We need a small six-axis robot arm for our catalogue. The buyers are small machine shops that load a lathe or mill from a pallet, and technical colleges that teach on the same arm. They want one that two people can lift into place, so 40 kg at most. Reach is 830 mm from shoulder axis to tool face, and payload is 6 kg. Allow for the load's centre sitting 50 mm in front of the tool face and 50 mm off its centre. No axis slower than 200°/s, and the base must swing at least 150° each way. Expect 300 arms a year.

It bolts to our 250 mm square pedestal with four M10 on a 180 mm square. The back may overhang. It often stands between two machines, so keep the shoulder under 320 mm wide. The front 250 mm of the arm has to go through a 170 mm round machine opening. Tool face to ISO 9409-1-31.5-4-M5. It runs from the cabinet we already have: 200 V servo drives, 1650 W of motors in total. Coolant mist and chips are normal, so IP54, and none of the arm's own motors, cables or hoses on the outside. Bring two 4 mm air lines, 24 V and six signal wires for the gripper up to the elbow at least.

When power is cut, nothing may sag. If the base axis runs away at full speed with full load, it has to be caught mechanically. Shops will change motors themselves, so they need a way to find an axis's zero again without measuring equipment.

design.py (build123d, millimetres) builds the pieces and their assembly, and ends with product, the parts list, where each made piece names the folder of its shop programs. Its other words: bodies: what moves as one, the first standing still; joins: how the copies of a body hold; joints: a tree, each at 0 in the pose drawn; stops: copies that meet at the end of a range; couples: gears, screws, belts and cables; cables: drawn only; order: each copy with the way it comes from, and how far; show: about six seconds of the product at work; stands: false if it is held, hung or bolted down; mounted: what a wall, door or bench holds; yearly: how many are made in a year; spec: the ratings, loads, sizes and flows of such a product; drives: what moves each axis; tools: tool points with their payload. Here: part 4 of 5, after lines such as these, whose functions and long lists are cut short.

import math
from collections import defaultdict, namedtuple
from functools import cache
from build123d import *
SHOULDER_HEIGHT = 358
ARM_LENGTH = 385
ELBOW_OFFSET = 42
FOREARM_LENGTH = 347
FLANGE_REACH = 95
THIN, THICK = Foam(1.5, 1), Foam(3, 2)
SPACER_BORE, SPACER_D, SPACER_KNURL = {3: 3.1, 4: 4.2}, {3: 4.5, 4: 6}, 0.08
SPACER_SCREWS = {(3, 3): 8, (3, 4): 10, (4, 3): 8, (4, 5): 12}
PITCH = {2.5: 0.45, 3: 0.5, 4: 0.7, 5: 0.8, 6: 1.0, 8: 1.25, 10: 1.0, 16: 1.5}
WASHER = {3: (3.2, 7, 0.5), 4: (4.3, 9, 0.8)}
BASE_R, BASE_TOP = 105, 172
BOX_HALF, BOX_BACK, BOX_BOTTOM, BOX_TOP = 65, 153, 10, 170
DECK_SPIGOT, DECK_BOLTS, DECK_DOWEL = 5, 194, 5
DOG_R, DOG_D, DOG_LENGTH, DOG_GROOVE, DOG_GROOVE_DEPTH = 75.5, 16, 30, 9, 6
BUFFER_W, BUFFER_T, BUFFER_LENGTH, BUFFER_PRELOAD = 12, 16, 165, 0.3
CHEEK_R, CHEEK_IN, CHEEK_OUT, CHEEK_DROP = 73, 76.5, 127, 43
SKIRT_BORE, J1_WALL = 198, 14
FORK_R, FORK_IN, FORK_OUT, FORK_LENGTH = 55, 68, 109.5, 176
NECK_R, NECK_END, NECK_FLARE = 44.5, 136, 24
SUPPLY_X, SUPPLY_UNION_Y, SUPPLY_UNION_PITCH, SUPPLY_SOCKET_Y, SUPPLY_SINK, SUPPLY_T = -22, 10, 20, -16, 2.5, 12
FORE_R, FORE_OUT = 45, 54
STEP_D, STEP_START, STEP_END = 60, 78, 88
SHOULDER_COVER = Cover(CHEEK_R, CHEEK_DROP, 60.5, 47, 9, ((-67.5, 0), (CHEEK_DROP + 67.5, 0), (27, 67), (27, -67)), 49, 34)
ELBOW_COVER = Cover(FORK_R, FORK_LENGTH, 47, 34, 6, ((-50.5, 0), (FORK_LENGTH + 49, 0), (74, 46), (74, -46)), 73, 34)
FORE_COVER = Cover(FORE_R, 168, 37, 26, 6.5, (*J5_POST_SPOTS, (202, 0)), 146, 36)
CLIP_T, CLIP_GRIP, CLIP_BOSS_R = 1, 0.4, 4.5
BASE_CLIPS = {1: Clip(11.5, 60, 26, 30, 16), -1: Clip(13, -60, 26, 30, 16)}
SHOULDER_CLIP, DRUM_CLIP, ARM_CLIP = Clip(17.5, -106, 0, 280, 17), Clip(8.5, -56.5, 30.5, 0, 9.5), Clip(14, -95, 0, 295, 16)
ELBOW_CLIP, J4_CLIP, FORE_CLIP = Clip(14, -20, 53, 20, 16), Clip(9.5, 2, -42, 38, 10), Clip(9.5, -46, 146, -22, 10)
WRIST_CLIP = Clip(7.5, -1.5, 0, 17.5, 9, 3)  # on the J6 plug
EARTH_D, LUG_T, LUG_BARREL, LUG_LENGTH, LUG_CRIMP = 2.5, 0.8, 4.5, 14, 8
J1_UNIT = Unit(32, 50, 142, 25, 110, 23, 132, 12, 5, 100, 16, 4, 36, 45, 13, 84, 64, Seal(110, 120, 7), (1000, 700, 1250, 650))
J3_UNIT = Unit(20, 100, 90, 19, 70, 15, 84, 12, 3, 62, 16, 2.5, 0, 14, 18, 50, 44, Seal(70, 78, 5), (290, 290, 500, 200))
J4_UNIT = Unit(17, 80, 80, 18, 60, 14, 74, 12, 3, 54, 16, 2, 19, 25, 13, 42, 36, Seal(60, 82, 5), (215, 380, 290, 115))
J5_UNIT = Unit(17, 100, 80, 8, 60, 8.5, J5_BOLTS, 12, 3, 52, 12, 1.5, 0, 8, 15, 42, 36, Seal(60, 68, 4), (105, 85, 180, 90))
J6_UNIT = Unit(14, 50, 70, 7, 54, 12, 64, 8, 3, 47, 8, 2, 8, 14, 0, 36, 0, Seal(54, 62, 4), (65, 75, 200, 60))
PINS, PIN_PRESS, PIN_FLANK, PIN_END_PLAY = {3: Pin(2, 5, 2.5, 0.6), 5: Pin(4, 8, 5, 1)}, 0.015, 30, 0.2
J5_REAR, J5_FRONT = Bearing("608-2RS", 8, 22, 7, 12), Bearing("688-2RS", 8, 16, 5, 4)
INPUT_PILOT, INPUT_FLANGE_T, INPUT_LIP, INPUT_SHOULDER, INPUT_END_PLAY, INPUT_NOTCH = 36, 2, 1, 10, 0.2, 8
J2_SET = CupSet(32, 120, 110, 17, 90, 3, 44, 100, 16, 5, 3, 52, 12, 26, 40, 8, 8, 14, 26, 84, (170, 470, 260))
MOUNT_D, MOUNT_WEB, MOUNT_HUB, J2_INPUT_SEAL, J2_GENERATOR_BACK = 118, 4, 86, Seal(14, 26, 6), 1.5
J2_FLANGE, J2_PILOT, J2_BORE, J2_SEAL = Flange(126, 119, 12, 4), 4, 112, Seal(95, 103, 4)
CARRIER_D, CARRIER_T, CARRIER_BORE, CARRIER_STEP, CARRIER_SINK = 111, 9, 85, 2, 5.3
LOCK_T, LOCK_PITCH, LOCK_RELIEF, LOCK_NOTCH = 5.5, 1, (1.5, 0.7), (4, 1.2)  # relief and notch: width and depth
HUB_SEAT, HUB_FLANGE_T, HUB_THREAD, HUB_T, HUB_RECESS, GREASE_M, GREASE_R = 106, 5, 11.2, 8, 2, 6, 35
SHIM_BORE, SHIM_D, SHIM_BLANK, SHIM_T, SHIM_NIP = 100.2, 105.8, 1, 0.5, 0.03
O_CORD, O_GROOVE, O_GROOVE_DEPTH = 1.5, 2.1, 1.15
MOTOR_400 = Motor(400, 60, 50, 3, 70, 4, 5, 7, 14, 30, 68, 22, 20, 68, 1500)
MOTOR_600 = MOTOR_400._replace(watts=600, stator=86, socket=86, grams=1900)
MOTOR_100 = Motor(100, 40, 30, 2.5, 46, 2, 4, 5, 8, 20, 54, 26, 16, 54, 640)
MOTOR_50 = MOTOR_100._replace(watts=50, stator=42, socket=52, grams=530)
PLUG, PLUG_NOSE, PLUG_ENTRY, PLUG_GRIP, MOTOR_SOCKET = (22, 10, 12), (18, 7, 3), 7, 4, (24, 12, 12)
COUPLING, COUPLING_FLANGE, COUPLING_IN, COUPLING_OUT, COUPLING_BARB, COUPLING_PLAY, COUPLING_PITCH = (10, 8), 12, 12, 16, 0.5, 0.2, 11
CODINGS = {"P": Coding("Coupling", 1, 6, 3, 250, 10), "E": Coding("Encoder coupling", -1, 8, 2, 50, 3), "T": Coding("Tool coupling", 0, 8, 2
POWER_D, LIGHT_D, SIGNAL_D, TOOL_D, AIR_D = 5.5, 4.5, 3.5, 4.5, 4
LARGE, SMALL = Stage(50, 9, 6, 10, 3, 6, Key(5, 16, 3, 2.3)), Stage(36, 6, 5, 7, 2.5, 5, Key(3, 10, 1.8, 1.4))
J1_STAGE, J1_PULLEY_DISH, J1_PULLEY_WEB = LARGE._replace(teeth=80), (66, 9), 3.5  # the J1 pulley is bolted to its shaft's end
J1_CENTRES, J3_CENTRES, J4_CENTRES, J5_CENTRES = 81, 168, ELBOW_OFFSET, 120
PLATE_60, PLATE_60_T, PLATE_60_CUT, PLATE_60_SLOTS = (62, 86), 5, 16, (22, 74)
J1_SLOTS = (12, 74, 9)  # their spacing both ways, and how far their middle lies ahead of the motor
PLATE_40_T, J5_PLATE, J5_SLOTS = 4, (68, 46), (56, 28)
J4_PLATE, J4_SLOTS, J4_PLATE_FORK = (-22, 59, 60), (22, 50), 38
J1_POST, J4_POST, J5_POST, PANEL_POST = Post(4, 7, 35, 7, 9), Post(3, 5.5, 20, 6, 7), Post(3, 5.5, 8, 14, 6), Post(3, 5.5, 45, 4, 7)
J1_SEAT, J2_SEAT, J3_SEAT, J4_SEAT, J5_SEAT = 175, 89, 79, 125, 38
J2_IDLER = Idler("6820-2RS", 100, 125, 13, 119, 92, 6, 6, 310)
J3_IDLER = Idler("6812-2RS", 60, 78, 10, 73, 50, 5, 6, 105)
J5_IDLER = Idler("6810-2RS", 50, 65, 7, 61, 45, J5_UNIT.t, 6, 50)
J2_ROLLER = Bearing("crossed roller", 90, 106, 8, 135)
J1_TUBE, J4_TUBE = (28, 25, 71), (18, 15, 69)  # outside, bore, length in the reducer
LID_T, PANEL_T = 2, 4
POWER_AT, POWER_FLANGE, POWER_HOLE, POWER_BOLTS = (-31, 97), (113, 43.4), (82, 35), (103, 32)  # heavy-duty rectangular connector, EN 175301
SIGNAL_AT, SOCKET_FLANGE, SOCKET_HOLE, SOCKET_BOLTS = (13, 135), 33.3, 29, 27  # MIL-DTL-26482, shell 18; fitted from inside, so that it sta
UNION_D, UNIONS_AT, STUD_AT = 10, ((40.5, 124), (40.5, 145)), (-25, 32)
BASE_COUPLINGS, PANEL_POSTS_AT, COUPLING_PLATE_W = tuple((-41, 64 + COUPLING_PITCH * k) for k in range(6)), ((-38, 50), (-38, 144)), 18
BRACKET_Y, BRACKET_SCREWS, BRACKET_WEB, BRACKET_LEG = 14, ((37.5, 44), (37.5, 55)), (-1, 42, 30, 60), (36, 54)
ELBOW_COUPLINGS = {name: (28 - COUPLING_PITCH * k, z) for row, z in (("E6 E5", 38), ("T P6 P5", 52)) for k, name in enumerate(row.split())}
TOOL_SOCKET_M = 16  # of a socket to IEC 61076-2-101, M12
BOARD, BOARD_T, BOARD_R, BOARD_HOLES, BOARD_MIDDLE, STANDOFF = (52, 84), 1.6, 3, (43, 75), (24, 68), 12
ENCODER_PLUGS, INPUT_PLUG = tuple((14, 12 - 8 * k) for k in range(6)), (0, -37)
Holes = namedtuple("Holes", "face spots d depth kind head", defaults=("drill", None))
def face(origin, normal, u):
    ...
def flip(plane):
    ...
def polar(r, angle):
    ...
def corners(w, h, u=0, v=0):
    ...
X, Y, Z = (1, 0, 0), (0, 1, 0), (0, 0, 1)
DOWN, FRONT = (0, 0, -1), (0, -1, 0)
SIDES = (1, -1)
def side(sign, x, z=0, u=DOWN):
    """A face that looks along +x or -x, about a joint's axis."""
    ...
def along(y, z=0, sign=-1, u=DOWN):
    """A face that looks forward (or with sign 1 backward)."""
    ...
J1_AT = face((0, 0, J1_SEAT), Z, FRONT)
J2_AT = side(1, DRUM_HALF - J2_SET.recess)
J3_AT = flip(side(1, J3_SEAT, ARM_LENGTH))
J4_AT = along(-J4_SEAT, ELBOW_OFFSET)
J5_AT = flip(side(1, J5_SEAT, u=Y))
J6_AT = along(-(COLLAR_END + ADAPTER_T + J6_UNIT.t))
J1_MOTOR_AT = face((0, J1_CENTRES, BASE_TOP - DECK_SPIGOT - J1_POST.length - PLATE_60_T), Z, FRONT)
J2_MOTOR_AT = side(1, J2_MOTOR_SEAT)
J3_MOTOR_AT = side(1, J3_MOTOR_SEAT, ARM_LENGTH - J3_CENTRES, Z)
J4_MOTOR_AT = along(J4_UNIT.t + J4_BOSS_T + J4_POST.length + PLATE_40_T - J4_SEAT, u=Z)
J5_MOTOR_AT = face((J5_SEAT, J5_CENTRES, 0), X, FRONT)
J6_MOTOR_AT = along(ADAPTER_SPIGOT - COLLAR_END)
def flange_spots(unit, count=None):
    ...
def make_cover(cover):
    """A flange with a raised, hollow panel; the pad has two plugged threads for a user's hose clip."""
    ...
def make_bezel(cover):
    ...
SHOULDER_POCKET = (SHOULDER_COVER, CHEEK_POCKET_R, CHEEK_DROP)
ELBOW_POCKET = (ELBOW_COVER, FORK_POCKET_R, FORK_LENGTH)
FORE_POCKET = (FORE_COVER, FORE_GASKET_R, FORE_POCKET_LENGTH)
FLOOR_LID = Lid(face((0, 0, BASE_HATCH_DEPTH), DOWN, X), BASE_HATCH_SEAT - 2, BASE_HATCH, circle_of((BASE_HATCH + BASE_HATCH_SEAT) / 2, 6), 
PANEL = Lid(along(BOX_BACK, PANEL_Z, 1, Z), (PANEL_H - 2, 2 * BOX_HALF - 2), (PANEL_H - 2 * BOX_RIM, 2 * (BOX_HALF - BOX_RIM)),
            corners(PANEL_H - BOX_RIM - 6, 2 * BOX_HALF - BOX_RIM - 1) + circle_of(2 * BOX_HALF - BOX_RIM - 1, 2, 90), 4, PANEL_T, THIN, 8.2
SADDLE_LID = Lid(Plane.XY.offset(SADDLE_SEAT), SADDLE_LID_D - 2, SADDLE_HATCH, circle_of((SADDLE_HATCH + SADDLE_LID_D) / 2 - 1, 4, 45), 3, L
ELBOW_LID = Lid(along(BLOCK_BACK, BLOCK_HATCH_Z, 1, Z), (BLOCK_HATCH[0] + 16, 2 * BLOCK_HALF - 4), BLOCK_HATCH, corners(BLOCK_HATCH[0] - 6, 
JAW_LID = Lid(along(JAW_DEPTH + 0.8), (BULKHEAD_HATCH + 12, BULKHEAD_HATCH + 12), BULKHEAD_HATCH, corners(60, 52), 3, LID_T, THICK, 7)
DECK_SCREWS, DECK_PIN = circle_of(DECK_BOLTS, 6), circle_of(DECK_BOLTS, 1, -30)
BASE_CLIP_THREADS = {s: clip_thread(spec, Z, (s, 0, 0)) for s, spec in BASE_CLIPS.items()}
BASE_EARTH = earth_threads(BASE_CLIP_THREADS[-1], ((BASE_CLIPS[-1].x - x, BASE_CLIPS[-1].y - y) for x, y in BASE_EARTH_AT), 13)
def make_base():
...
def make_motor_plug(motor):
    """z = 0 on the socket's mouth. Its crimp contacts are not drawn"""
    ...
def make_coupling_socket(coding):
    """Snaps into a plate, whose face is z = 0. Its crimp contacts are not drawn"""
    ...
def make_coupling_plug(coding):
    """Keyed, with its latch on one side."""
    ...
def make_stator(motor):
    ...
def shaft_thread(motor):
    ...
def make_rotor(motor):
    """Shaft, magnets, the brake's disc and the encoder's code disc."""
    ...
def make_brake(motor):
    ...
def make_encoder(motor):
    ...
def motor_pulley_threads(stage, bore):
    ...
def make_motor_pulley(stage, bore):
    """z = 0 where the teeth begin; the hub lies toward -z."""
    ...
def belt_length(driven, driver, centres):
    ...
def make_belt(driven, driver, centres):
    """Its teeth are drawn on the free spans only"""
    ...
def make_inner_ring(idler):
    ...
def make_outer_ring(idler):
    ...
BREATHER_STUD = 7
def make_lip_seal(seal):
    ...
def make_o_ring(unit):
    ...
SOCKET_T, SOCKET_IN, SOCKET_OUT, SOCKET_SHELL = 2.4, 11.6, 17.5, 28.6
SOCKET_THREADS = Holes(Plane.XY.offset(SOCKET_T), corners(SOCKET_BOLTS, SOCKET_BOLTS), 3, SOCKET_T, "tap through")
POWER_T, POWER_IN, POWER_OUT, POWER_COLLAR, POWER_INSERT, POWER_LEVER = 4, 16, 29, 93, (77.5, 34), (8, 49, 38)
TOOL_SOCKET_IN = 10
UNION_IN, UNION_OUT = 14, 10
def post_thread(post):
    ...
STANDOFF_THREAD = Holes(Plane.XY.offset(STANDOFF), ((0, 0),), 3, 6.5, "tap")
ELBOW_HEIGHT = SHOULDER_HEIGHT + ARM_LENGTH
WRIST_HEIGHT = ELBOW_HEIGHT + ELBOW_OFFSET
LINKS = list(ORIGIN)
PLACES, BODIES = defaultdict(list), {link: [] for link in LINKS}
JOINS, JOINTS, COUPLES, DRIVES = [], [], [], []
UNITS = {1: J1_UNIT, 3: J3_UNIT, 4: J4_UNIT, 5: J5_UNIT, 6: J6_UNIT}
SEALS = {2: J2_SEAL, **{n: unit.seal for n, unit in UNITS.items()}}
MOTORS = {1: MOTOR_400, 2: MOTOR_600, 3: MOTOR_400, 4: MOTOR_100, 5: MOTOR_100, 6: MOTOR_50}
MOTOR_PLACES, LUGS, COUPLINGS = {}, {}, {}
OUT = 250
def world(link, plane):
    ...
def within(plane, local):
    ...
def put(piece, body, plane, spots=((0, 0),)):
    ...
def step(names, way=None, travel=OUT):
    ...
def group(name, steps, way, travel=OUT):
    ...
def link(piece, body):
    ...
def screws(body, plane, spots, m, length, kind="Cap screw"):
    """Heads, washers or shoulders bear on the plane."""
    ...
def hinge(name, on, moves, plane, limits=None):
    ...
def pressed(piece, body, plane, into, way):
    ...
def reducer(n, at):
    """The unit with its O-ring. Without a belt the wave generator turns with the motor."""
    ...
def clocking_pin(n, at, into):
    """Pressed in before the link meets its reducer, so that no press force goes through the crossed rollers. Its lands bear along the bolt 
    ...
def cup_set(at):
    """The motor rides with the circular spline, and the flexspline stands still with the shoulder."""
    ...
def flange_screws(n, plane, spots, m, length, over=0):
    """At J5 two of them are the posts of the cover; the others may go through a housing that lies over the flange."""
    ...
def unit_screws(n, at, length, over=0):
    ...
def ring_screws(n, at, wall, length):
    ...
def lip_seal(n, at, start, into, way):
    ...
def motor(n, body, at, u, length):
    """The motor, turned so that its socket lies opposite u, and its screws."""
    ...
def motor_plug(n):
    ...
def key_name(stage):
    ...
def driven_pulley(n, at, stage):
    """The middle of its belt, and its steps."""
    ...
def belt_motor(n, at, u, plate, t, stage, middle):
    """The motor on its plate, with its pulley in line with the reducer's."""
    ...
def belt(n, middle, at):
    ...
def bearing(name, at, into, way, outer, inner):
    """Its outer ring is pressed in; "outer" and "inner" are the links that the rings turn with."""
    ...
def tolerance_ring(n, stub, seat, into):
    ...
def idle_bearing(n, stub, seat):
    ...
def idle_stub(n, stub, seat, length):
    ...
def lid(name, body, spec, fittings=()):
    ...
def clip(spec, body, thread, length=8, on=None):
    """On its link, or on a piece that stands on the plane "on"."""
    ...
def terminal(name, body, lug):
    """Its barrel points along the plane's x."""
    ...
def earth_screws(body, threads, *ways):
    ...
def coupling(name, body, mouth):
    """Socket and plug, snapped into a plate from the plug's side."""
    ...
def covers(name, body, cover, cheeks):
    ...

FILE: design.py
def first_axis():
    middle, pulley = driven_pulley(1, J1_AT, J1_STAGE)
    slots = corners(*J1_SLOTS)
    drive = [step(link("Deck", "base")), lip_seal(1, J1_AT, 3, "Deck-1", Z),
             *group("J1 reducer", reducer(1, J1_AT) + pulley, DOWN), *unit_screws(1, J1_AT, 35),
             step(put("J1 post", "base", flip(J1_MOTOR_AT.offset(PLATE_60_T + J1_POST.length)), slots), DOWN),
             *group("J1 motor", belt_motor(1, J1_MOTOR_AT, Y, "J1 motor plate", PLATE_60_T, LARGE, middle), DOWN),
             *screws("base", flip(J1_MOTOR_AT), slots, 4, 12, "Sems screw"), belt(1, middle, J1_MOTOR_AT)]
    # the drive comes down in front of its place, and goes back in two moves as the motor and then the reducer pass the base's flange
    lowered = [{"group": "J1 drive", "steps": drive}, {"put": ["@J1 drive"], "path": [[0, 0, DECK_SPIGOT + 6], [0, -17, 0], [0, 0, 17], [0, -13, 0], [0, 0, OUT]]}]
    buffers = put("Stop buffer", "base", STOP_FLOOR) + put("Stop buffer", "base", flip(STOP_FLOOR.offset(BUFFER_T)))
    JOINS.extend([buffer, "Deck-1", "glue"] for buffer in buffers)  # at its far end only
    stop = [step(buffers, Z), step(put("Stop block", "base", STOP_FLOOR), Z)]
    turret = [step(link("Shoulder", "shoulder")), pressed(f"Dowel {DOG_D}x{DOG_LENGTH}", "shoulder", face((DOG_R, 0, J1_HUB + DOG_CLEAR), Z, X), "Shoulder-1", DOWN),
              clocking_pin(1, J1_AT, "Shoulder-1"), pressed("J1 cable tube", "shoulder", J1_FACE.offset(-J1_UNIT.recess), "Shoulder-1", DOWN)]
    # the harness is fed down through J1 and clipped while the saddle is open; the rest of it waits in the far cheek
    return [step(link("Base", "base")), pressed("Dowel 5x12", "base", face((*DECK_PIN[0], BASE_TOP - 7), Z, X), "Base-1", Z),
            *(one for s, spec in BASE_CLIPS.items() for one in clip(spec, "base", BASE_CLIP_THREADS[s])), *earth_screws("base", BASE_EARTH, Y, Y),
            *lowered, *screws("base", DECK_UPPER.offset(-DECK_SINK), DECK_SCREWS, 6, 16), *stop,
            *group("turret", turret, Z), *ring_screws(1, J1_AT, J1_WALL, 25), *motor_plug(1),
            *clip(SHOULDER_CLIP, "shoulder", SHOULDER_CLIP_THREAD), *lid("Saddle lid", "shoulder", SADDLE_LID)]


def second_axis():
    """The motor goes in first, so that the flat of its shaft is in view as the wave generator goes on."""
    at, outside = world("upper arm", J2_AT), world("upper arm", J2_AT).offset(HUB_END)
    adapter = [step(put("J2 adapter", "upper arm", at)), pressed(f"Lip seal {J2_INPUT_SEAL.shaft}x{J2_INPUT_SEAL.d}", "upper arm", flip(at.offset(MOUNT_SEAL)), "J2 adapter-1", -at.z_dir)]
    arm = [step(link("Upper arm", "upper arm")), *group("J2 adapter with seal", adapter, X), tolerance_ring(2, J2_STUB, J2_SEATS[-1], "Upper arm-1"), idle_bearing(2, J2_STUB, J2_SEATS[-1])]
    housing = [step(put("J2 housing", "shoulder", at)), bearing("J2 roller bearing", at.offset(ROLLER_START), "J2 housing-1", X, "shoulder", "upper arm")]
    hub = [step(put("J2 hub", "shoulder", at)), lip_seal(2, flip(at), -HUB_NOSE - J2_SEAL.width, "J2 hub-1", -at.z_dir)]
    JOINS.extend([["J2 adapter-1", "Upper arm-1", "press"], ["J2 roller bearing inner-1", "J2 carrier-1", "press"]])
    return [*group("arm with bearing", arm, Z), *motor(2, "upper arm", world("upper arm", J2_MOTOR_AT), Z, 14),
            step(put(f"O-ring {J2_SET.o_ring}", "upper arm", at.offset(-O_GROOVE_DEPTH / 2)), X),
            *group("J2 cup set", cup_set(at), X), *screws("J2 rotor", at.offset(J2_SHAFT_END + END_WEB), ((0, 0),), 5, 12),
            step(put("J2 carrier", "upper arm", at), X), *screws("upper arm", at.offset(J2_SET.t + CARRIER_T - CARRIER_SINK), flange_spots(J2_SET), J2_SET.m, 35),
            *group("J2 housing with bearing", housing, X), step(put("J2 lock ring", "upper arm", at), X), step(put("J2 shim", "shoulder", at.offset(HUB_NOSE - SHIM_T)), X),
            *group("J2 hub with seal", hub, X), *screws("shoulder", outside, BOSS_SPOTS, J2_SET.boss_m, 20),
            *flange_screws(2, at.offset(HUB_FLANGE + HUB_FLANGE_T), flange_spots(J2_FLANGE), J2_FLANGE.m, 20),
            *screws("shoulder", outside, GREASE_PLUGS, GREASE_M, 8, "Set screw"), step(put("Breather", "shoulder", outside, GREASE_VENT), X),
            *motor_plug(2), *clip(DRUM_CLIP, "upper arm", DRUM_CLIP_THREAD), *idle_stub(2, J2_STUB, J2_SEATS[-1], 12), *earth_screws("shoulder", SHOULDER_EARTH, DOWN, Z)]


def third_axis():
    at, motor_at, idle = world("upper arm", J3_AT), world("upper arm", J3_MOTOR_AT), world("upper arm", side(-1, J3_SEAT, ARM_LENGTH))
    middle, pulley = driven_pulley(3, at, LARGE)
    elbow = [step(link("Elbow", "elbow")), clocking_pin(3, at, "Elbow-1"), tolerance_ring(3, J3_STUB, idle, "Elbow-1")]
    return [lip_seal(3, at, 3, "Upper arm-1", X), *group("elbow with ring", elbow, Z),
            *group("J3 reducer", reducer(3, at) + pulley, X), *unit_screws(3, at, 25), *ring_screws(3, at, J3_WALL, 16),
            idle_bearing(3, J3_STUB, idle), *idle_stub(3, J3_STUB, idle, 10),
            *group("J3 motor", belt_motor(3, motor_at, Z, "Motor plate 60", PLATE_60_T, LARGE, middle), X),
            *screws("upper arm", motor_at.offset(PLATE_60_T), corners(*PLATE_60_SLOTS), 4, 12, "Sems screw"), belt(3, middle, motor_at), *motor_plug(3)]


def fourth_axis():
    at, motor_at, slots = world("elbow", J4_AT), world("elbow", J4_MOTOR_AT), corners(*J4_SLOTS, J4_CENTRES)
    middle, pulley = driven_pulley(4, at, SMALL)
    posts = step(put("J4 post", "elbow", flip(motor_at.offset(PLATE_40_T + J4_POST.length)), slots), Y)
    forearm = [step(link("Forearm", "forearm")), clocking_pin(4, at, "Forearm-1"),
               pressed("J4 cable tube", "forearm", world("forearm", FORE_FACE.offset(-J4_UNIT.recess)), "Forearm-1", Y)]
    return [*group("J4 reducer", [*reducer(4, at), *pulley, posts], FRONT), *screws("elbow", at, flange_spots(J4_UNIT), 3, 25), lip_seal(4, at, 6, "Elbow-1", FRONT),
            *group("J4 motor", belt_motor(4, motor_at, DOWN, "J4 motor plate", PLATE_40_T, SMALL, middle), Y),
            *screws("elbow", flip(motor_at), slots, 3, 10, "Sems screw"), belt(4, middle, motor_at), *motor_plug(4),
            *group("forearm with tube", forearm, FRONT), *ring_screws(4, at, J4_RING_WALL, 16), *lid("Jaw lid", "forearm", JAW_LID)]


def fifth_axis():
    at, motor_at, idle = world("forearm", J5_AT), world("forearm", J5_MOTOR_AT), world("forearm", side(-1, J5_SEAT, u=Y))
    middle, pulley = driven_pulley(5, at, SMALL)
    wrist = [step(link("Wrist", "wrist")), clocking_pin(5, at, "Wrist-1"), tolerance_ring(5, J5_STUB, idle, "Wrist-1"), pressed("J5 input cap", "wrist", at, "Wrist-1", X),
             bearing("Bearing 688", at.offset(J5_FRONT_Z), "J5 input cap-1", X, "wrist", "J5 input")]
    housing = [step(put("J5 input housing", "forearm", at)), bearing("Bearing 608", at.offset(J5_REAR_Z), "J5 input housing-1", at.z_dir, "forearm", "J5 input")]
    JOINS.append(["Bearing 608 inner-1", "J5 wave generator-1", "press"])
    return [lip_seal(5, at, 1, "Forearm-1", X), *group("wrist with cap", wrist, FRONT),
            *group("J5 reducer", [*reducer(5, at), *group("J5 housing with bearing", housing, X), *pulley], X), *unit_screws(5, at, 16, INPUT_FLANGE_T), *ring_screws(5, at, J5_WALL, 12),
            idle_bearing(5, J5_STUB, idle), *idle_stub(5, J5_STUB, idle, 14),
            *group("J5 motor", belt_motor(5, motor_at, Z, "J5 motor plate", PLATE_40_T, SMALL, middle), X),
            *screws("forearm", motor_at.offset(PLATE_40_T), corners(*J5_SLOTS), 3, 10, "Sems screw"), belt(5, middle, motor_at), *motor_plug(5)]


def sixth_axis():
    at, nose = world("wrist", J6_AT), world("wrist", along(0))
    drive = [step(put("Wrist adapter", "wrist", nose)), *motor(6, "wrist", world("wrist", J6_MOTOR_AT), X, 12)]
    sleeve = [step(put("Nose sleeve", "wrist", nose)), lip_seal(6, at, SLEEVE_LIP + 1 - ADAPTER_END - J6_UNIT.t, "Nose sleeve-1", FRONT)]
    flange = [step(put("Tool flange", "flange", nose)), clocking_pin(6, at, "Tool flange-1")]
    grubs = [screws("wrist", within(nose, hole.face), hole.spots, 3, 3, "Set screw")[0] for hole in SLEEVE_CUTS]
    return [*group("J6 motor", drive, FRONT), *group("J6 reducer", reducer(6, at), FRONT), *screws("wrist", at, flange_spots(J6_UNIT), 3, 20),
            *screws("J6 rotor", at.offset(J6_SHAFT_END + END_WEB), ((0, 0),), 3, 8), *motor_plug(6),
            *group("nose", sleeve, FRONT), *grubs, *group("flange with pin", flange, FRONT), *ring_screws(6, at, STEP_END - FLANGE_SINK - RING_END, 10)]


PANEL_OUTER = PANEL.face.offset(THIN.set + PANEL_T)
BOARD_AT = face((BOARD_MIDDLE[0], PANEL_OUTER.origin.Y - STANDOFF, BOARD_MIDDLE[1]), FRONT, X)
SUPPLY_FACE = world("elbow", ELBOW_TOP.offset(-SUPPLY_SINK))


def rear_panel():
    """Its earth stud takes one wire, from the power socket."""
    inner = PANEL_OUTER.offset(-PANEL_T)
    plate = inner.offset(-PANEL_POST.length - LID_T)
    posts = put("Standoff", "base", flip(PANEL_OUTER), [(u, -v) for u, v in BOARD_SPOTS])
    JOINS.extend([post, "Rear panel-1", "press"] for post in posts)
    post_spots = [(u, -v) for u, v in PANEL_POST_SPOTS]
    return lid("Rear panel", "base", PANEL, [
        step(posts, Y), step(put("Air union", "base", PANEL_OUTER, UNION_SPOTS), Y), step(put("Union nut", "base", inner.offset(-5), UNION_SPOTS), FRONT),
        *screws("base", PANEL_OUTER, (STUD_SPOT,), 4, 12, "Earth screw"), terminal("panel", "base", face(inner.from_local_coords(STUD_SPOT), FRONT, Z)),
        step(put("Lock nut M4", "base", LUGS["panel"][0].offset(LUG_T)), FRONT),
        step(put("Encoder board", "base", BOARD_AT), FRONT), *screws("base", BOARD_AT.offset(BOARD_T), corners(*BOARD_HOLES), 3, 6, "Button screw"),
        step(put("Power socket", "base", PANEL_OUTER, (POWER_SPOT,)), Y), *screws("base", PANEL_OUTER.offset(POWER_T), corners(*POWER_BOLTS, *POWER_SPOT), 4, 8, "Button screw"),
        step(put("Signal socket", "base", inner.offset(-SOCKET_T), (SIGNAL_SPOT,)), FRONT),
        *screws("base", PANEL_OUTER, corners(SOCKET_BOLTS, SOCKET_BOLTS, *SIGNAL_SPOT), 3, 8, "Button screw"),
        step(put("Panel post", "base", flip(inner), post_spots), FRONT), step(put("Coupling plate", "base", plate), FRONT), *screws("base", flip(plate), post_spots, 3, 8, "Button screw"),
        *(coupling(f"P{n}", "base", face((x, plate.origin.Y, z), FRONT, X)) for n, (x, z) in zip(MOTORS, BASE_COUPLINGS))])


def elbow_bracket():
    """It comes in beside the earth screws' bosses, with the forearm's harness clipped to it."""
    at = world("elbow", BRACKET_AT)
    leg = Holes(face((BRACKET_FACE, J4_CLIP.z, BRACKET_CLIP[1]), X, Y), ((J4_CLIP.reach, 0),), J4_CLIP.m, LID_T)
    built = [step(put("Coupling bracket", "elbow", at)), *clip(J4_CLIP, "elbow", leg, 10, at),
             step(put("Lock nut M4", "elbow", flip(within(at, leg.face).offset(-LID_T)), leg.spots), (-1, 0, 0)),
             *(coupling(name, "elbow", face(at.from_local_coords(spot), Y, DOWN)) for name, spot in ELBOW_COUPLINGS.items())]
    return [{"group": "coupling bracket", "steps": built}, {"put": ["@coupling bracket"], "path": [[0, 1, 0], [-11, 0, 0], [0, OUT, 0]]},
            *screws("elbow", flip(at), BRACKET_THREADS.spots, 4, 8, "Button screw")]


def closing():
    return [*clip(ARM_CLIP, "upper arm", ARM_CLIP_THREAD), *earth_screws("upper arm", ARM_EARTH, DOWN, Z),
            *elbow_bracket(), *clip(ELBOW_CLIP, "elbow", ELBOW_CLIP_THREAD), *earth_screws("elbow", ELBOW_EARTH, (-1, 0, 0), (-1, 0, 0)),
            *clip(FORE_CLIP, "forearm", FORE_CLIP_THREAD), *earth_screws("forearm", FORE_EARTH, Y),
            step(put("Air union", "elbow", SUPPLY_FACE, SUPPLY_UNIONS.spots), Z), step(put("Tool socket", "elbow", SUPPLY_FACE, SUPPLY_SOCKET.spots), Z),
            *rear_panel(), *lid("Floor lid", "base", FLOOR_LID), *lid("Elbow lid", "elbow", ELBOW_LID),
            *covers("Shoulder", "shoulder", SHOULDER_COVER, [side(s, CHEEK_OUT, SHOULDER_HEIGHT) for s in SIDES]),
            *covers("Elbow", "upper arm", ELBOW_COVER, [side(s, FORK_OUT, ARM_LENGTH) for s in SIDES]),
            *covers("Forearm", "forearm", FORE_COVER, [side(s, FORE_OUT, u=Y) for s in SIDES])]


# Each axis: its line, range, rated and peak torque in N m, and speed in degrees a second; the lesser of what motor and reducer give.
# The J1 bearing takes 580 N m of tilt in motion: J2 at its peak puts 350 N m on it, and a run into the J1 stop about 410.
AXES = {1: (face((0, 0, J1_SEAT), Z, X), [-170, 170], 72, 178, 370),
        2: (side(-1, 0, SHOULDER_HEIGHT), [-120, 105], 172, 255, 240),
        3: (side(-1, 0, ELBOW_HEIGHT), [-58, 142], 52, 107, 297),
        4: (along(-NECK_END, WRIST_HEIGHT), [-200, 200], 18, 54, 370),
        5: (world("wrist", side(-1, 0)), [-120, 120], 16, 37, 356),
        6: (world("wrist", along(-FLANGE_REACH)), [-360, 360], 5.4, 17, 588)}
for n, (line, limits, *_) in AXES.items():
    hinge(f"J{n}", LINKS[n - 1], LINKS[n], line, limits)
ORDER = first_axis() + second_axis() + third_axis() + fourth_axis() + fifth_axis() + sixth_axis() + closing()
for n, (_, _, rated, peak, speed) in AXES.items():
    DRIVES.append({"joint": f"J{n}", "by": MOTOR_PLACES[n][2], "rated": rated, "peak": peak, "speed": speed, "brake": True})

# ---------------------------------------------------------------- harness
# P: a motor's power and brake, E: its encoder, G: earth, A: air, T: the tool's cable.
# Every clip grips the cables' jackets. Between two clips across a joint they run without them: fine-stranded ETFE cores and screened pairs, greased, loose in a braided sleeve.
# The harness is three looms, each finished and tested before it is fitted: the power socket's tails, base to elbow, and elbow to wrist.
# Unplugged, a loom's end slips through a new J1 or J4 belt, and the forearm's through the J4 tube. Each cable is drawn as one round line
LINES = {**{f"P{n}": (POWER_D if n <= 3 else LIGHT_D, "orange rubber") for n in MOTORS}, **{f"E{n}": (SIGNAL_D, "green rubber") for n in MOTORS},
         **{f"G{n}": (EARTH_D, "yellow rubber") for n in range(6)}, "A1": (AIR_D, "blue plastic"), "A2": (AIR_D, "blue plastic"), "T": (TOOL_D, "black rubber")}
BEND, FOLD_R, SADDLE_RUN, J2_PASS, J2_LEAD_PASS = 3.3, 22, 228, 35, 26
HELD = math.inf  # in place of a radius: a point in a clip
PANEL_RUN = BOX_BACK - 33  # where the lines turn away from the panel


def lay(*rows):
    """Each line's place across a bundle that is laid in rows."""
    rows = [[(name, LINES[name][0]) for name in row.split()] for row in rows if row]
    places, v = {}, -sum(max(d for _, d in row) for row in rows) / 2
    for row in rows:
        u, height = -sum(d for _, d in row) / 2, max(d for _, d in row)
        for name, d in row:
            places[name], u = (u + d / 2, v + height / 2), u + d
        v += height
    return places


def packed(clip, ring, *rows):
    """Lines pressed into a clip's cushion all round; more may lie in rows in the middle."""
    sizes, places, turn = {name: LINES[name][0] for name in ring.split()}, lay(*rows), 0
    for name, d in sizes.items():
        share = 360 * d / sum(sizes.values())
        places[name], turn = polar((clip.d + CLIP_GRIP - d) / 2, turn + share / 2), turn + share
    return places


def bundle(across, *route):
    """Each line's corners along a route. A corner of the route has the link that holds it, its place, its radius and the bundle's lay."""
    path = [Vector(corner[1]) for corner in route]
    legs = [(b - a).normalized() for a, b in zip(path, path[1:])]
    v = legs[0].cross(Vector(across)).normalized()
    u, runs = v.cross(legs[0]), defaultdict(list)
    for (body, _, radius, places), point, before, after in zip(route, path, legs[:1] + legs, legs + legs[-1:]):
        mitre, inward = (before + after).normalized(), after - before * after.dot(before)
        for name, (a, b) in places.items():
            offset = u * a + v * b
            runs[name].append((body, point + offset - before * (offset.dot(mitre) / before.dot(mitre)), radius - offset.dot(inward) / max(inward.length, 0.001)))
        u, v = (axis - mitre * 2 * axis.dot(mitre) for axis in (u, v))
    return runs


def service_loop(s, ring, core, beside):
    """Past the J1 motor, folded twice, and through a clip to the middle of the base. The fold lets the panel come out 200 mm with all plugs in."""
    spec = BASE_CLIPS[s]
    places = {**packed(spec, ring, core), beside: (-spec.d / 2 - LINES[beside][0] / 2, 0)}
    lane, x, z, front, back = s * 49, spec.x, spec.z, -45, 60
    middle, top = z + 2 * FOLD_R + 1, z + 4 * FOLD_R + 5
    route = [(lane, 85, 104) if s > 0 else (lane, 25, 114), (lane, front, top), (lane, front, middle), (x, back, middle), (x, back, z), (x, -2, z), (s * 6.5, -2, z), (s * 6.5, 0, middle)]
    return bundle((s, 0, 0), *(("base", corner, FOLD_R, places) for corner in route))


def trunk():
    """Up through J1, across the saddle, up the far cheek, over the J2 motor, up the column, through J3 and round the J4 motor."""
    first = packed(SHOULDER_CLIP, "T P3 P6 G1 P5 P4 G2 P2 E2 A1 A2", "E3 E4", "E5 E6")
    second = lay("E3 E4 E5 E6 G2", "P3 P4 P5 P6", "A1 T A2")
    third = packed(ARM_CLIP, "A2 A1 G3 P4 E4 E5 P5 E6 P6 G2", "T")
    fourth = {name: place for name, place in third.items() if name != "G2"}
    x, y, z = ELBOW_CLIP.x, ELBOW_CLIP.y, ELBOW_HEIGHT + ELBOW_CLIP.z
    return bundle(Y, ("base", (0, 0, 115), 0, first), ("shoulder", (0, 0, SADDLE_RUN), 25, first), ("shoulder", (SHOULDER_CLIP.x, 0, SADDLE_RUN), 42, first),
                  ("shoulder", (SHOULDER_CLIP.x, 0, SHOULDER_CLIP.z + 16), 0, first), ("upper arm", (SHOULDER_CLIP.x, 0, SHOULDER_HEIGHT + J2_PASS), 24, second),
                  ("upper arm", (-42, 0, SHOULDER_HEIGHT + J2_PASS), 25, second), ("upper arm", (-42, 0, SHOULDER_HEIGHT + 178), 25, third),
                  ("upper arm", (ARM_CLIP.x, 0, SHOULDER_HEIGHT + 235), 30, third), ("upper arm", (ARM_CLIP.x, 0, ELBOW_HEIGHT + 6), 20, fourth),
                  ("elbow", (-37, 0, ELBOW_HEIGHT + 6), 20, fourth), ("elbow", (x, y, z - 37), 20, fourth), ("elbow", (x, y, z + 34), 0, fourth),
                  ("elbow", (x, 0, z + 34), 0, {}))


def in_elbow(x, y, z):
    return ("elbow", (x, y, ELBOW_HEIGHT + z))


def in_forearm(x, y, z):
    return ("forearm", (x, y - FOREARM_LENGTH, WRIST_HEIGHT + z))


def through_j4():
    """From the bracket's clip, through the tube, to the forearm's clip."""
    places, (x, y, z), clip_x, clip_z = packed(FORE_CLIP, "P6 E6 G4 E5 P5"), J4_CLIP[1:4], FORE_CLIP.x, FORE_CLIP.z
    return bundle(X, (*in_elbow(x, y + 13, z), 0, places), (*in_elbow(x, y - 8, z), 18, places), (*in_elbow(0, y - 24, ELBOW_OFFSET), 18, places), (*in_forearm(0, 183, 0), 18, places),
                  (*in_forearm(clip_x, FORE_CLIP.y + 20, clip_z), 18, places), (*in_forearm(clip_x, FORE_CLIP.y - 6.5, clip_z), 0, places))


def cable(d, finish, run):
    """Rounds the corners of a run; each bend is given by its two ends and its middle."""
    run = [(corner[0], Vector(corner[1]), max([BEND * d, *corner[2:]])) for corner in run]
    through = [(run[0][0], run[0][1], run[1][1] - run[0][1])]
    for (_, a, _), (body, b, radius), (_, c, _) in zip(run, run[1:], run[2:]):
        into, out = (b - a).normalized(), (c - b).normalized()
        half = math.radians(into.get_angle(out)) / 2
        if radius == HELD:
            through.append((body, b, into))
        elif half > 0.01:
            through += [(body, b - into * radius * math.tan(half), into), (body, b + out * radius * math.tan(half), out)]
        if half > 0.5:
            through.insert(-1, (body, b + (out - into).normalized() * radius * (1 / math.cos(half) - 1), into + out))
    through.append((run[-1][0], run[-1][1], run[-1][1] - run[-2][1]))
    return {"d": d, "finish": finish, "through": [[body, [round(v, 2) for v in at], [round(v, 3) for v in way.normalized()]] for body, at, way in through]}


def lead(body, plane, spot, length):
    """Out of a plug or fitting, along the plane's z."""
    return [(body, plane.from_local_coords((*spot, z))) for z in (0, length)]


def from_panel(depth, spot):
    return lead("base", flip(PANEL_OUTER.offset(-depth)), (spot[0], -spot[1]), PANEL_OUTER.origin.Y - depth - PANEL_RUN)


def from_lug(name, k, length=10):
    lug = LUGS[name][k]
    barrel = face(lug.from_local_coords((LUG_LENGTH - LUG_CRIMP, 0, LUG_BARREL / 2)), lug.x_dir, lug.y_dir)
    return lead("base" if name == "panel" else name, barrel, (0, 0), LUG_CRIMP + length)


def to_clip(name, k, corner):
    """From an earth screw round into the clip beside it, in line with a corner of the bundle."""
    run = from_lug(name, k, 14)
    return run + [(name, Vector(corner[1].X, corner[1].Y, run[1][1].Z))]


def from_socket(body, name, length):
    return lead(body, flip(COUPLINGS[body, name].offset(PLUG_GRIP - COUPLING_IN)), (0, 0), PLUG_GRIP + length)


def from_plug(body, name, length):
    return lead(body, COUPLINGS[body, name].offset(COUPLING_OUT - PLUG_GRIP), (0, 0), PLUG_GRIP + length)


def to_motor(name):
    """The last stretch of a motor's cable."""
    n, power = int(name[1]), name[0] == "P"
    body, mouth, _ = MOTOR_PLACES[n]
    length = {1: 20, 2: 19.5 if power else 15.5, 3: 26, 4: 29, 5: 18, 6: 25}[n]
    end = lead(body, mouth.offset(PLUG[2] - PLUG_GRIP), plug_entries(MOTORS[n])[not power][0], PLUG_GRIP + length)[::-1]
    x, y, z = end[0][1]
    if n == 1:  # it does not twist, and passes beside the clip
        return [("base", (math.copysign(46, x), 60, z)), *end]
    if n == 2:  # over the motor's end, where the way from the shoulder's clip is longest, then half round it through the drum's clip
        top, aside = SHOULDER_HEIGHT + J2_LEAD_PASS, -8 if power else -3
        return [(body, (SHOULDER_CLIP.x + 4, aside, top)), (body, (x, aside, top)), (body, (x, DRUM_CLIP.y, top)), (body, (x, DRUM_CLIP.y, SHOULDER_HEIGHT), HELD), (body, (x, DRUM_CLIP.y, z)), *end]
    if n == 6:  # past the J5 motor, in a bow to the axis of J5, and through the plug's clip
        shift = z - WRIST_HEIGHT
        return [in_forearm(-50, J5_CENTRES - 20, shift - 24), in_forearm(x + 2, 50, shift + 18), ("forearm", (x, y, z)), (body, (mouth.origin.X - WRIST_CLIP.z, y, z), HELD), end[1]]
    return end

def harness():
    loops = {**service_loop(-1, "P2 P3 G1 P4 P5 G5 P6", "", "P1"), **service_loop(1, "T E2 A1 E3 E4 A2 E5", "E6", "E1")}
    main, last, runs = trunk(), through_j4(), []
    board, socket_in = BOARD_AT.offset(BOARD_T), PANEL_T + SOCKET_T + SOCKET_IN

    def to_coupling(name):
        body, (x, y, _), _ = main[name][-1]
        return main[name][:-1] + [(body, (x, y, ELBOW_HEIGHT + ELBOW_CLIP.z + 18))] + from_plug("elbow", name, ELBOW_CLIP.y - BRACKET_Y - COUPLING_OUT)[::-1]

    for n, plug, place in zip(MOTORS, ENCODER_PLUGS, BASE_COUPLINGS):
        runs.append((f"P{n}", from_panel(POWER_IN, on_panel(*place))[:1] + from_socket("base", f"P{n}", 0)[:1]))
        for name, start in ((f"P{n}", from_plug("base", f"P{n}", 12)), (f"E{n}", lead("base", board, plug, board.origin.Y - PANEL_RUN))):
            start += loops[name][:4 if n == 1 else None]
            if name in ELBOW_COUPLINGS:
                runs += [(name, start + to_coupling(name)), (name, from_socket("elbow", name, 6) + last[name] + to_motor(name))]
            else:
                runs.append((name, start + main[name] + to_motor(name)))
    for name, inlet, outlet in zip(("A1", "A2"), UNION_SPOTS, SUPPLY_UNIONS.spots):
        runs.append((name, from_panel(UNION_IN, inlet) + loops[name] + main[name] + lead("elbow", flip(SUPPLY_FACE.offset(-UNION_IN)), (outlet[0], -outlet[1]), 20)[::-1]))
    runs += [("T", from_panel(socket_in, (SIGNAL_SPOT[0], SIGNAL_SPOT[1] + 7)) + [("base", (46, PANEL_RUN - 3, 112))] + loops["T"] + to_coupling("T")),
             ("T", from_socket("elbow", "T", BRACKET_Y - COUPLING_IN - SUPPLY_SOCKET_Y) + lead("elbow", flip(SUPPLY_FACE.offset(-TOOL_SOCKET_IN)), (SUPPLY_X, -SUPPLY_SOCKET_Y), 15.5)[::-1])]
    # earth: from the power socket to the panel's stud and to the base, and from there from link to link up to the forearm
    stud, to_j3, to_j4, (lug, start), (_, clipped, _) = from_lug("panel", 0, 8.5), from_lug("elbow", 0, 10), from_lug("elbow", 1, 9), from_lug("base", 0, 8), loops["G1"][5]
    hairpin = [("base", (start[1].X, y, BASE_CLIPS[-1].z)) for y in (6, 48)] + [("base", (clipped.X, 48, clipped.Z))]
    runs += [("G0", stud + [("base", (stud[1][1].X, PANEL_RUN, stud[1][1].Z))] + from_panel(POWER_IN, (POWER_SPOT[0] - 26, POWER_SPOT[1] + 10))[::-1]),
             ("G5", lead("base", flip(PANEL_OUTER.offset(-POWER_IN)), (POWER_SPOT[0] + 33, 10 - POWER_SPOT[1]), 10) + [("base", (-55, PANEL_RUN, 126))] + loops["G5"][:6] + from_lug("base", 1, 8)[::-1]),
             ("G1", [lug, start, *hairpin] + loops["G1"][5:] + main["G1"][:3] + to_clip("shoulder", 1, main["G1"][3])[::-1]),
             ("G2", to_clip("shoulder", 0, main["G2"][3]) + main["G2"][3:] + to_clip("upper arm", 1, main["G2"][-1])[::-1]),
             ("G3", to_clip("upper arm", 0, main["G3"][1]) + main["G3"][2:-1] + [("elbow", Vector(*tuple(main["G3"][-1][1])[:2], to_j3[1][1].Z))] + to_j3[::-1]),
             ("G4", to_j4 + [in_elbow(16, 25, 25), in_elbow(16, 3, 25), in_elbow(4, -14, J4_CLIP.z)] + last["G4"] + from_lug("forearm", 0, 14)[::-1])]
    inlet = from_panel(socket_in, (SIGNAL_SPOT[0], SIGNAL_SPOT[1] - 3)) + lead("base", board, INPUT_PLUG, board.origin.Y - PANEL_RUN)[::-1]
    return [cable(*LINES[name], run) for name, run in runs] + [cable(6, "grey rubber", inlet)]


# ---------------------------------------------------------------- list of pieces
def made(material, finish, *names, **more):
    return {name: {"folder": name.lower().replace(" ", "_"), "material": material, "finish": finish, **more} for name in names}


def lock_thread(outside):
    d, pitch, length = LOCK_THREAD
    return {"male": outside, "d": d, "pitch": pitch, "from": [0, 0, LOCK_END], "to": [0, 0, LOCK_END - (length if outside else LOCK_T)]}


def bought(name, finish, material, grams, *holes, **more):
    threads = [{"male": False, "d": h.d, "pitch": PITCH[h.d], "from": list(h.face.from_local_coords((*spot, 0))), "to": list(h.face.from_local_coords((*spot, -h.depth)))}
               for h in holes for spot in h.spots]
    return {"bought": name, "finish": finish, "material": material, "grams": round(grams, 1), **({"threads": threads} if threads else {}), **more}


def male(d, length):
    return {"male": True, "d": d, "pitch": PITCH[d], "from": [0, 0, 0], "to": [0, 0, -length]}


BELTS = {1: (J1_STAGE, LARGE, J1_CENTRES), 3: (LARGE, LARGE, J3_CENTRES), 4: (SMALL, SMALL, J4_CENTRES), 5: (SMALL, SMALL, J5_CENTRES)}


def bought_drives():
    pieces = {}
    for n, unit in UNITS.items():
        name = f"strain wave reducer unit, size {unit.size}, {unit.teeth}:1, {'flat, with input shaft, ' * (n == 5)}{'hollow shaft, ' * (n in (1, 4))}with crossed roller bearing{' for 580 N m of tilt' * (n == 1)}"
        pieces[f"J{n} output bearing"] = bought(name, "steel", "steel", unit.grams[0])
        pieces[f"J{n} flexspline"] = bought(name, "blackened steel", "steel", unit.grams[1], *[boss_threads()] * (n == 4))
        pieces[f"J{n} circular spline"] = bought(name, "steel", "steel", unit.grams[2], ring_threads(unit))
        pieces[f"J{n} wave generator"] = bought(name, "steel", "steel", unit.grams[3], *[J1_SHAFT_THREADS] * (n == 1))
        pieces[f"O-ring {unit.o_ring}"] = {"bought": f"ORING {unit.o_ring}x{O_CORD}"}
    name = f"strain wave reducer component set, size {J2_SET.size}, {J2_SET.teeth}:1, cup with clamp ring, 178 N m rated"
    pieces["J2 flexspline"] = bought(name, "blackened steel", "steel", J2_SET.grams[0], CUP_THREADS)
    pieces["J2 circular spline"] = bought(name, "steel", "steel", J2_SET.grams[1])
    pieces["J2 wave generator"] = bought(name, "steel", "steel", J2_SET.grams[2])
    for seal in (*SEALS.values(), J2_INPUT_SEAL):
        pieces[f"Lip seal {seal.shaft}x{seal.d}"] = bought(f"rotary shaft lip seal {seal.shaft} x {seal.d} x {seal.width} NBR", "black rubber", "rubber NBR", seal.shaft / 8)
    for spec in MOTORS.values():
        name = f"AC servo motor 200 V {spec.watts} W, {spec.frame} mm frame, 24 V holding brake, 23-bit multi-turn absolute encoder"
        for part, finish, material, share, threads in (("Stator", "black paint", "steel", 0.45, []), ("Rotor", "steel", "steel", 0.24, [shaft_thread(spec)]),
                                                       ("Encoder", "dark red plastic", "PBT-GF30", 0.06, []), ("Brake", "dark grey paint", "steel", 0.25, [])):
            pieces[f"{part} {spec.watts} W braked"] = bought(name, finish, material, share * spec.grams, *threads, *[socket_thread(spec)] * (part == socket_holder(spec)))
    for stage, spec, grams in ((LARGE, MOTOR_400, 55), (SMALL, MOTOR_100, 20)):
        pieces[f"Motor pulley {stage.teeth}"] = bought(f"timing pulley 3GT, {stage.teeth} teeth, two flanges, bore {spec.shaft} with keyway", "aluminium", "aluminium", grams, *motor_pulley_threads(stage, spec.shaft))
        pieces[key_name(stage)] = bought(f"parallel key DIN 6885 A {key_name(stage)[4:]}", "steel", "steel", stage.key.w ** 2 * stage.key.length / 135)
    for n, (driven, stage, centres) in BELTS.items():
        length = belt_length(driven, stage, centres)
        pieces[f"J{n} belt"] = bought(f"timing belt {length}-3GT-{stage.belt}", "black rubber", "rubber CR", length * stage.belt / 400)
    for ring in ("inner", "outer"):
        for ball in (J2_IDLER, J3_IDLER, J5_IDLER, J5_REAR, J5_FRONT):
            pieces[f"Bearing {ball.name.split('-')[0]} {ring}"] = bought(f"sealed ball bearing {ball.name}, {ball.bore} x {ball.d} x {ball.width}", "steel", "steel", ball.grams / 2)
        pieces[f"J2 roller bearing {ring}"] = bought(f"sealed slim crossed roller bearing {J2_ROLLER.bore} x {J2_ROLLER.d} x {J2_ROLLER.width}", "steel", "steel", J2_ROLLER.grams / 2)
    for idler in (J2_IDLER, J3_IDLER, J5_IDLER):
        pieces[f"Tolerance ring {idler.d}"] = bought(f"tolerance ring, waves inward, {idler.d} x {idler.width}", "steel", "spring steel", idler.d * idler.width / 100, flexible=True)
    return pieces


def bought_fittings():
    pieces = {}
    for spec in (*BASE_CLIPS.values(), SHOULDER_CLIP, DRUM_CLIP, ARM_CLIP, FORE_CLIP, WRIST_CLIP):
        pieces[f"Clip {spec.d}"] = bought(f"cushioned cable P-clip {spec.d} mm", "black plastic", "PA6", spec.d / 10)
    for name, post, grams in (("J1", J1_POST, 11), ("J4", J4_POST, 4), ("J5", J5_POST, 2), ("Panel", PANEL_POST, 9)):
        pieces[f"{name} post"] = bought(f"hexagon spacer post M{post.m} x {post.length}, male and female, stud {post.stud} long", "zinc steel", "steel", grams, post_thread(post))
        pieces[f"{name} post"]["threads"].append(male(post.m, post.stud))
    for m, length in SPACER_SCREWS:
        pieces[f"Earthing spacer M{m}x{length}"] = bought(f"knurled press-in earthing spacer for M{m}, {SPACER_D[m]} x {length}", "zinc steel", "steel", 0.01 * m * m * length)
    for d, pin in PINS.items():
        pieces[f"Diamond pin {d}"] = bought(f"diamond locating pin, head {d} x {pin.head}, press-fit shank {pin.shank} x {pin.length}, hardened and ground", "steel", "steel", d * d * pin.length / 160)
    for letter, coding in zip("ABC", CODINGS.values()):
        text = f"latched panel coupling, key {letter}, {coding.pitch} mm pitch, {coding.contacts} crimp contacts, {coding.volts} V {coding.amps} A"
        for half in ("socket", "plug"):
            pieces[f"{coding.name} {half}"] = bought(text, "black plastic", "PA6", 1.5)
    for kind, name, sizes in (("Sems screw", "socket cap screw with captive flat washer", ((3, 10), (4, 12))), ("Earth screw", "button head screw with captive serrated washer", ((4, 8), (4, 12)))):
        for m, length in sizes:
            pieces[f"{kind} M{m}x{length}"] = bought(f"{name}, M{m} x {length}", "zinc steel", "steel", 0.12 * m * m, threads=[male(m, length - WASHER[m][2])])
    standards = {"Cap screw": "ISO4762", "Button screw": "ISO7380", "Set screw": "ISO4026", "Dowel": "ISO2338", "Lock nut": "ISO10511"}
    for name in PLACES:
        kind, _, size = name.rpartition(" ")
        if kind in standards:
            pieces[name] = {"bought": f"{standards[kind]} {size}", **({"finish": "blackened steel"} if "screw" in kind else {})}
    return {**pieces, "Standoff": bought(f"blind self-clinching standoff M3 x {STANDOFF}", "zinc steel", "steel", 1, STANDOFF_THREAD), "Union nut": {"bought": "ISO4035 M10x1"},
            "Ring terminal": bought("crimp ring terminal M4, 2.5 mm2", "nickel", "copper", 1),
            "Air union": bought("bulkhead push-in union for 4 mm tube", "nickel", "brass", 12, threads=[male(UNION_D, UNION_IN)]),
            "Motor plug": bought("servo motor plug for power, brake and encoder, keyed, screened, 250 V 10 A", "black plastic", "PBT-GF30", 6),
            "J6 plug": bought("servo motor plug for power, brake and encoder, keyed, screened, with strain relief, 250 V 10 A", "black plastic", "PBT-GF30", 7, WRIST_CLIP_THREAD),
            "Breather": bought("gearbox breather M6 with membrane", "nickel", "brass", 5, threads=[male(GREASE_M, BREATHER_STUD)]),
            "Power socket": bought("heavy-duty bulkhead connector size 16B, 40 crimp pins to 4 mm2 and leading earth, 500 V 16 A", "grey paint", "aluminium", 230),
            "Signal socket": bought("bayonet flange socket MIL-DTL-26482 18-32, shielded, rear mounting", "nickel", "aluminium", 30, SOCKET_THREADS),
            "Tool socket": bought("M12 panel socket, 8 poles, A-coded, 30 V 2 A", "nickel", "brass", 20, threads=[male(TOOL_SOCKET_M, TOOL_SOCKET_IN)])}


LID_NAMES = ("Rear panel", "Floor lid", "Saddle lid", "Elbow lid", "Jaw lid")
COVER_NAMES = ("Shoulder", "Elbow", "Forearm")


def copies(piece, shape):
    return [place * shape for place in PLACES[piece]]


if __name__ == "__main__":
    assembly = Compound(children=[
        *copies("Base", make_base()),  # Base
        *copies("Shoulder", make_shoulder()),  # Shoulder
        *copies("Upper arm", make_upper_arm()),  # Upper arm
        *copies("Elbow", make_elbow()),  # Elbow
        *copies("Forearm", make_forearm()),  # Forearm
        *copies("Wrist", make_wrist()),  # Wrist
        *copies("Deck", make_deck()),  # Deck
        *copies("Shoulder cover", make_cover(SHOULDER_COVER)),  # Shoulder cover
        *copies("Elbow cover", make_cover(ELBOW_COVER)),  # Elbow cover
        *copies("Forearm cover", make_cover(FORE_COVER)),  # Forearm cover
        *copies("Shoulder bezel", make_bezel(SHOULDER_COVER)),  # Shoulder bezel
        *copies("Elbow bezel", make_bezel(ELBOW_COVER)),  # Elbow bezel
        *copies("Forearm bezel", make_bezel(FORE_COVER)),  # Forearm bezel
        *copies("Shoulder gasket", make_cover_gasket(SHOULDER_POCKET)),  # Shoulder gasket
        *copies("Elbow gasket", make_cover_gasket(ELBOW_POCKET)),  # Elbow gasket
        *copies("Forearm gasket", make_cover_gasket(FORE_POCKET)),  # Forearm gasket
        *copies("Rear panel gasket", make_lid_gasket(PANEL)),  # Rear panel gasket
        *copies("Floor lid gasket", make_lid_gasket(FLOOR_LID)),  # Floor lid gasket
        *copies("Saddle lid gasket", make_lid_gasket(SADDLE_LID)),  # Saddle lid gasket
        *copies("Elbow lid gasket", make_lid_gasket(ELBOW_LID)),  # Elbow lid gasket
        *copies("Jaw lid gasket", make_lid_gasket(JAW_LID)),  # Jaw lid gasket
        *copies("Rear panel", make_lid(PANEL)),  # Rear panel
        *copies("Floor lid", make_lid(FLOOR_LID)),  # Floor lid
        *copies("Saddle lid", make_lid(SADDLE_LID)),  # Saddle lid
        *copies("Elbow lid", make_lid(ELBOW_LID)),  # Elbow lid
        *copies("Jaw lid", make_lid(JAW_LID)),  # Jaw lid
        *copies("J1 pulley", make_j1_pulley()),  # J1 pulley
        *copies("J3 pulley", make_pulley(LARGE, J3_UNIT.shaft)),  # J3 pulley
        *copies("J4 pulley", make_pulley(SMALL, J4_UNIT.shaft)),  # J4 pulley
        *copies("J5 pulley", make_pulley(SMALL, J5_UNIT.shaft)),  # J5 pulley
        *copies("Wrist adapter", make_wrist_adapter()),  # Wrist adapter
        *copies("J2 stub", make_stub(J2_STUB)),  # J2 stub
        *copies("J3 stub", make_stub(J3_STUB)),  # J3 stub
        *copies("J5 stub", make_stub(J5_STUB)),  # J5 stub
        *copies("J2 liner", make_liner(J2_STUB)),  # J2 liner
        *copies("J3 liner", make_liner(J3_STUB)),  # J3 liner
        *copies("J5 liner", make_liner(J5_STUB)),  # J5 liner
        *copies("J2 carrier", make_j2_carrier()),  # J2 carrier
        *copies("J2 hub", make_j2_hub()),  # J2 hub
        *copies("J2 housing", make_j2_housing()),  # J2 housing
        *copies("J2 adapter", make_j2_adapter()),  # J2 adapter
        *copies("J2 lock ring", make_j2_lock_ring()),  # J2 lock ring
        *copies("J2 shim", make_plate(j2_shim)),  # J2 shim
        *copies("J5 input housing", make_j5_input_housing()),  # J5 input housing
        *copies("J5 input cap", make_j5_input_cap()),  # J5 input cap
        *copies("Stop block", make_stop_block()),  # Stop block
        *copies("Stop buffer", make_stop_buffer()),  # Stop buffer
        *copies("J1 motor plate", make_plate(plate_j1)),  # J1 motor plate
        *copies("Motor plate 60", make_plate(plate_60)),  # Motor plate 60
        *copies("J4 motor plate", make_plate(plate_j4)),  # J4 motor plate
        *copies("J5 motor plate", make_plate(plate_j5)),  # J5 motor plate
        *copies("Coupling plate", make_plate(coupling_plate)),  # Coupling plate
        *copies("Coupling bracket", make_coupling_bracket()),  # Coupling bracket
        *copies("J1 cable tube", make_cable_tube(J1_UNIT, J1_TUBE)),  # J1 cable tube
        *copies("J4 cable tube", make_cable_tube(J4_UNIT, J4_TUBE)),  # J4 cable tube
        *copies("Nose sleeve", make_nose_sleeve()),  # Nose sleeve
        *copies("Tool flange", make_tool_flange()),  # Tool flange
        *copies("Encoder board", make_encoder_board()),  # Encoder board
        *copies("J1 output bearing", make_output_bearing(J1_UNIT)),  # J1 output bearing
        *copies("J1 flexspline", make_flexspline(J1_UNIT)),  # J1 flexspline
        *copies("J1 circular spline", make_circular_spline(J1_UNIT)),  # J1 circular spline
        *copies("J1 wave generator", make_wave_generator(J1_UNIT)),  # J1 wave generator
        *copies("O-ring 84", make_o_ring(J1_UNIT)),  # O-ring 84
        *copies("J2 flexspline", make_cup()),  # J2 flexspline
        *copies("J2 circular spline", make_cup_spline()),  # J2 circular spline
        *copies("J2 wave generator", make_cup_generator()),  # J2 wave generator
        *copies("J3 output bearing", make_output_bearing(J3_UNIT)),  # J3 output bearing
        *copies("J3 flexspline", make_flexspline(J3_UNIT)),  # J3 flexspline
        *copies("J3 circular spline", make_circular_spline(J3_UNIT)),  # J3 circular spline
        *copies("J3 wave generator", make_wave_generator(J3_UNIT)),  # J3 wave generator
        *copies("O-ring 50", make_o_ring(J3_UNIT)),  # O-ring 50
        *copies("J4 output bearing", make_output_bearing(J4_UNIT)),  # J4 output bearing
        *copies("J4 flexspline", make_flexspline(J4_UNIT)),  # J4 flexspline
        *copies("J4 circular spline", make_circular_spline(J4_UNIT)),  # J4 circular spline
        *copies("J4 wave generator", make_wave_generator(J4_UNIT)),  # J4 wave generator
        *copies("O-ring 42", make_o_ring(J4_UNIT)),  # O-ring 42
        *copies("J5 output bearing", make_output_bearing(J5_UNIT)),  # J5 output bearing
        *copies("J5 flexspline", make_flexspline(J5_UNIT)),  # J5 flexspline
        *copies("J5 circular spline", make_circular_spline(J5_UNIT)),  # J5 circular spline
        *copies("J5 wave generator", make_wave_generator(J5_UNIT)),  # J5 wave generator
        *copies("J6 output bearing", make_output_bearing(J6_UNIT)),  # J6 output bearing
        *copies("J6 flexspline", make_flexspline(J6_UNIT)),  # J6 flexspline
        *copies("J6 circular spline", make_circular_spline(J6_UNIT)),  # J6 circular spline
        *copies("J6 wave generator", make_wave_generator(J6_UNIT)),  # J6 wave generator
        *copies("O-ring 36", make_o_ring(J6_UNIT)),  # O-ring 36
        *copies("Lip seal 110x120", make_lip_seal(J1_UNIT.seal)),  # Lip seal 110x120
        *copies("Lip seal 95x103", make_lip_seal(J2_SEAL)),  # Lip seal 95x103
        *copies("Lip seal 14x26", make_lip_seal(J2_INPUT_SEAL)),  # Lip seal 14x26
        *copies("Lip seal 70x78", make_lip_seal(J3_UNIT.seal)),  # Lip seal 70x78
        *copies("Lip seal 60x82", make_lip_seal(J4_UNIT.seal)),  # Lip seal 60x82
        *copies("Lip seal 60x68", make_lip_seal(J5_UNIT.seal)),  # Lip seal 60x68
        *copies("Lip seal 54x62", make_lip_seal(J6_UNIT.seal)),  # Lip seal 54x62
        *copies("Stator 600 W braked", make_stator(MOTOR_600)),  # Stator 600 W braked
        *copies("Rotor 600 W braked", make_rotor(MOTOR_600)),  # Rotor 600 W braked
        *copies("Encoder 600 W braked", make_encoder(MOTOR_600)),  # Encoder 600 W braked
        *copies("Brake 600 W braked", make_brake(MOTOR_600)),  # Brake 600 W braked
        *copies("Stator 400 W braked", make_stator(MOTOR_400)),  # Stator 400 W braked
        *copies("Rotor 400 W braked", make_rotor(MOTOR_400)),  # Rotor 400 W braked
        *copies("Encoder 400 W braked", make_encoder(MOTOR_400)),  # Encoder 400 W braked
        *copies("Brake 400 W braked", make_brake(MOTOR_400)),  # Brake 400 W braked
        *copies("Stator 100 W braked", make_stator(MOTOR_100)),  # Stator 100 W braked
        *copies("Rotor 100 W braked", make_rotor(MOTOR_100)),  # Rotor 100 W braked
        *copies("Encoder 100 W braked", make_encoder(MOTOR_100)),  # Encoder 100 W braked
        *copies("Brake 100 W braked", make_brake(MOTOR_100)),  # Brake 100 W braked
        *copies("Stator 50 W braked", make_stator(MOTOR_50)),  # Stator 50 W braked
        *copies("Rotor 50 W braked", make_rotor(MOTOR_50)),  # Rotor 50 W braked
        *copies("Encoder 50 W braked", make_encoder(MOTOR_50)),  # Encoder 50 W braked
        *copies("Brake 50 W braked", make_brake(MOTOR_50)),  # Brake 50 W braked
        *copies("Motor plug", make_motor_plug(MOTOR_400)),  # Motor plug
        *copies("J6 plug", make_motor_plug(MOTOR_50)),  # J6 plug
        *copies("Coupling socket", make_coupling_socket(CODINGS["P"])),  # Coupling socket
        *copies("Coupling plug", make_coupling_plug(CODINGS["P"])),  # Coupling plug
        *copies("Encoder coupling socket", make_coupling_socket(CODINGS["E"])),  # Encoder coupling socket
        *copies("Encoder coupling plug", make_coupling_plug(CODINGS["E"])),  # Encoder coupling plug
        *copies("Tool coupling socket", make_coupling_socket(CODINGS["T"])),  # Tool coupling socket
        *copies("Tool coupling plug", make_coupling_plug(CODINGS["T"])),  # Tool coupling plug
        *copies("Motor pulley 50", make_motor_pulley(LARGE, MOTOR_400.shaft)),  # Motor pulley 50
        *copies("Motor pulley 36", make_motor_pulley(SMALL, MOTOR_100.shaft)),  # Motor pulley 36
        *copies("Key 5x5x16", make_key(LARGE)),  # Key 5x5x16
        *copies("Key 3x3x10", make_key(SMALL)),  # Key 3x3x10
        *copies("J1 belt", make_belt(*BELTS[1])),  # J1 belt
        *copies("J3 belt", make_belt(*BELTS[3])),  # J3 belt
        *copies("J4 belt", make_belt(*BELTS[4])),  # J4 belt
        *copies("J5 belt", make_belt(*BELTS[5])),  # J5 belt
        *copies("J2 roller bearing inner", make_inner_ring(J2_ROLLER)),  # J2 roller bearing inner
        *copies("J2 roller bearing outer", make_outer_ring(J2_ROLLER)),  # J2 roller bearing outer
        *copies("Bearing 6820 inner", make_inner_ring(J2_IDLER)),  # Bearing 6820 inner
        *copies("Bearing 6820 outer", make_outer_ring(J2_IDLER)),  # Bearing 6820 outer
        *copies("Bearing 6812 inner", make_inner_ring(J3_IDLER)),  # Bearing 6812 inner
        *copies("Bearing 6812 outer", make_outer_ring(J3_IDLER)),  # Bearing 6812 outer
        *copies("Bearing 6810 inner", make_inner_ring(J5_IDLER)),  # Bearing 6810 inner
        *copies("Bearing 6810 outer", make_outer_ring(J5_IDLER)),  # Bearing 6810 outer
        *copies("Bearing 608 inner", make_inner_ring(J5_REAR)),  # Bearing 608 inner
        *copies("Bearing 608 outer", make_outer_ring(J5_REAR)),  # Bearing 608 outer
        *copies("Bearing 688 inner", make_inner_ring(J5_FRONT)),  # Bearing 688 inner
        *copies("Bearing 688 outer", make_outer_ring(J5_FRONT)),  # Bearing 688 outer
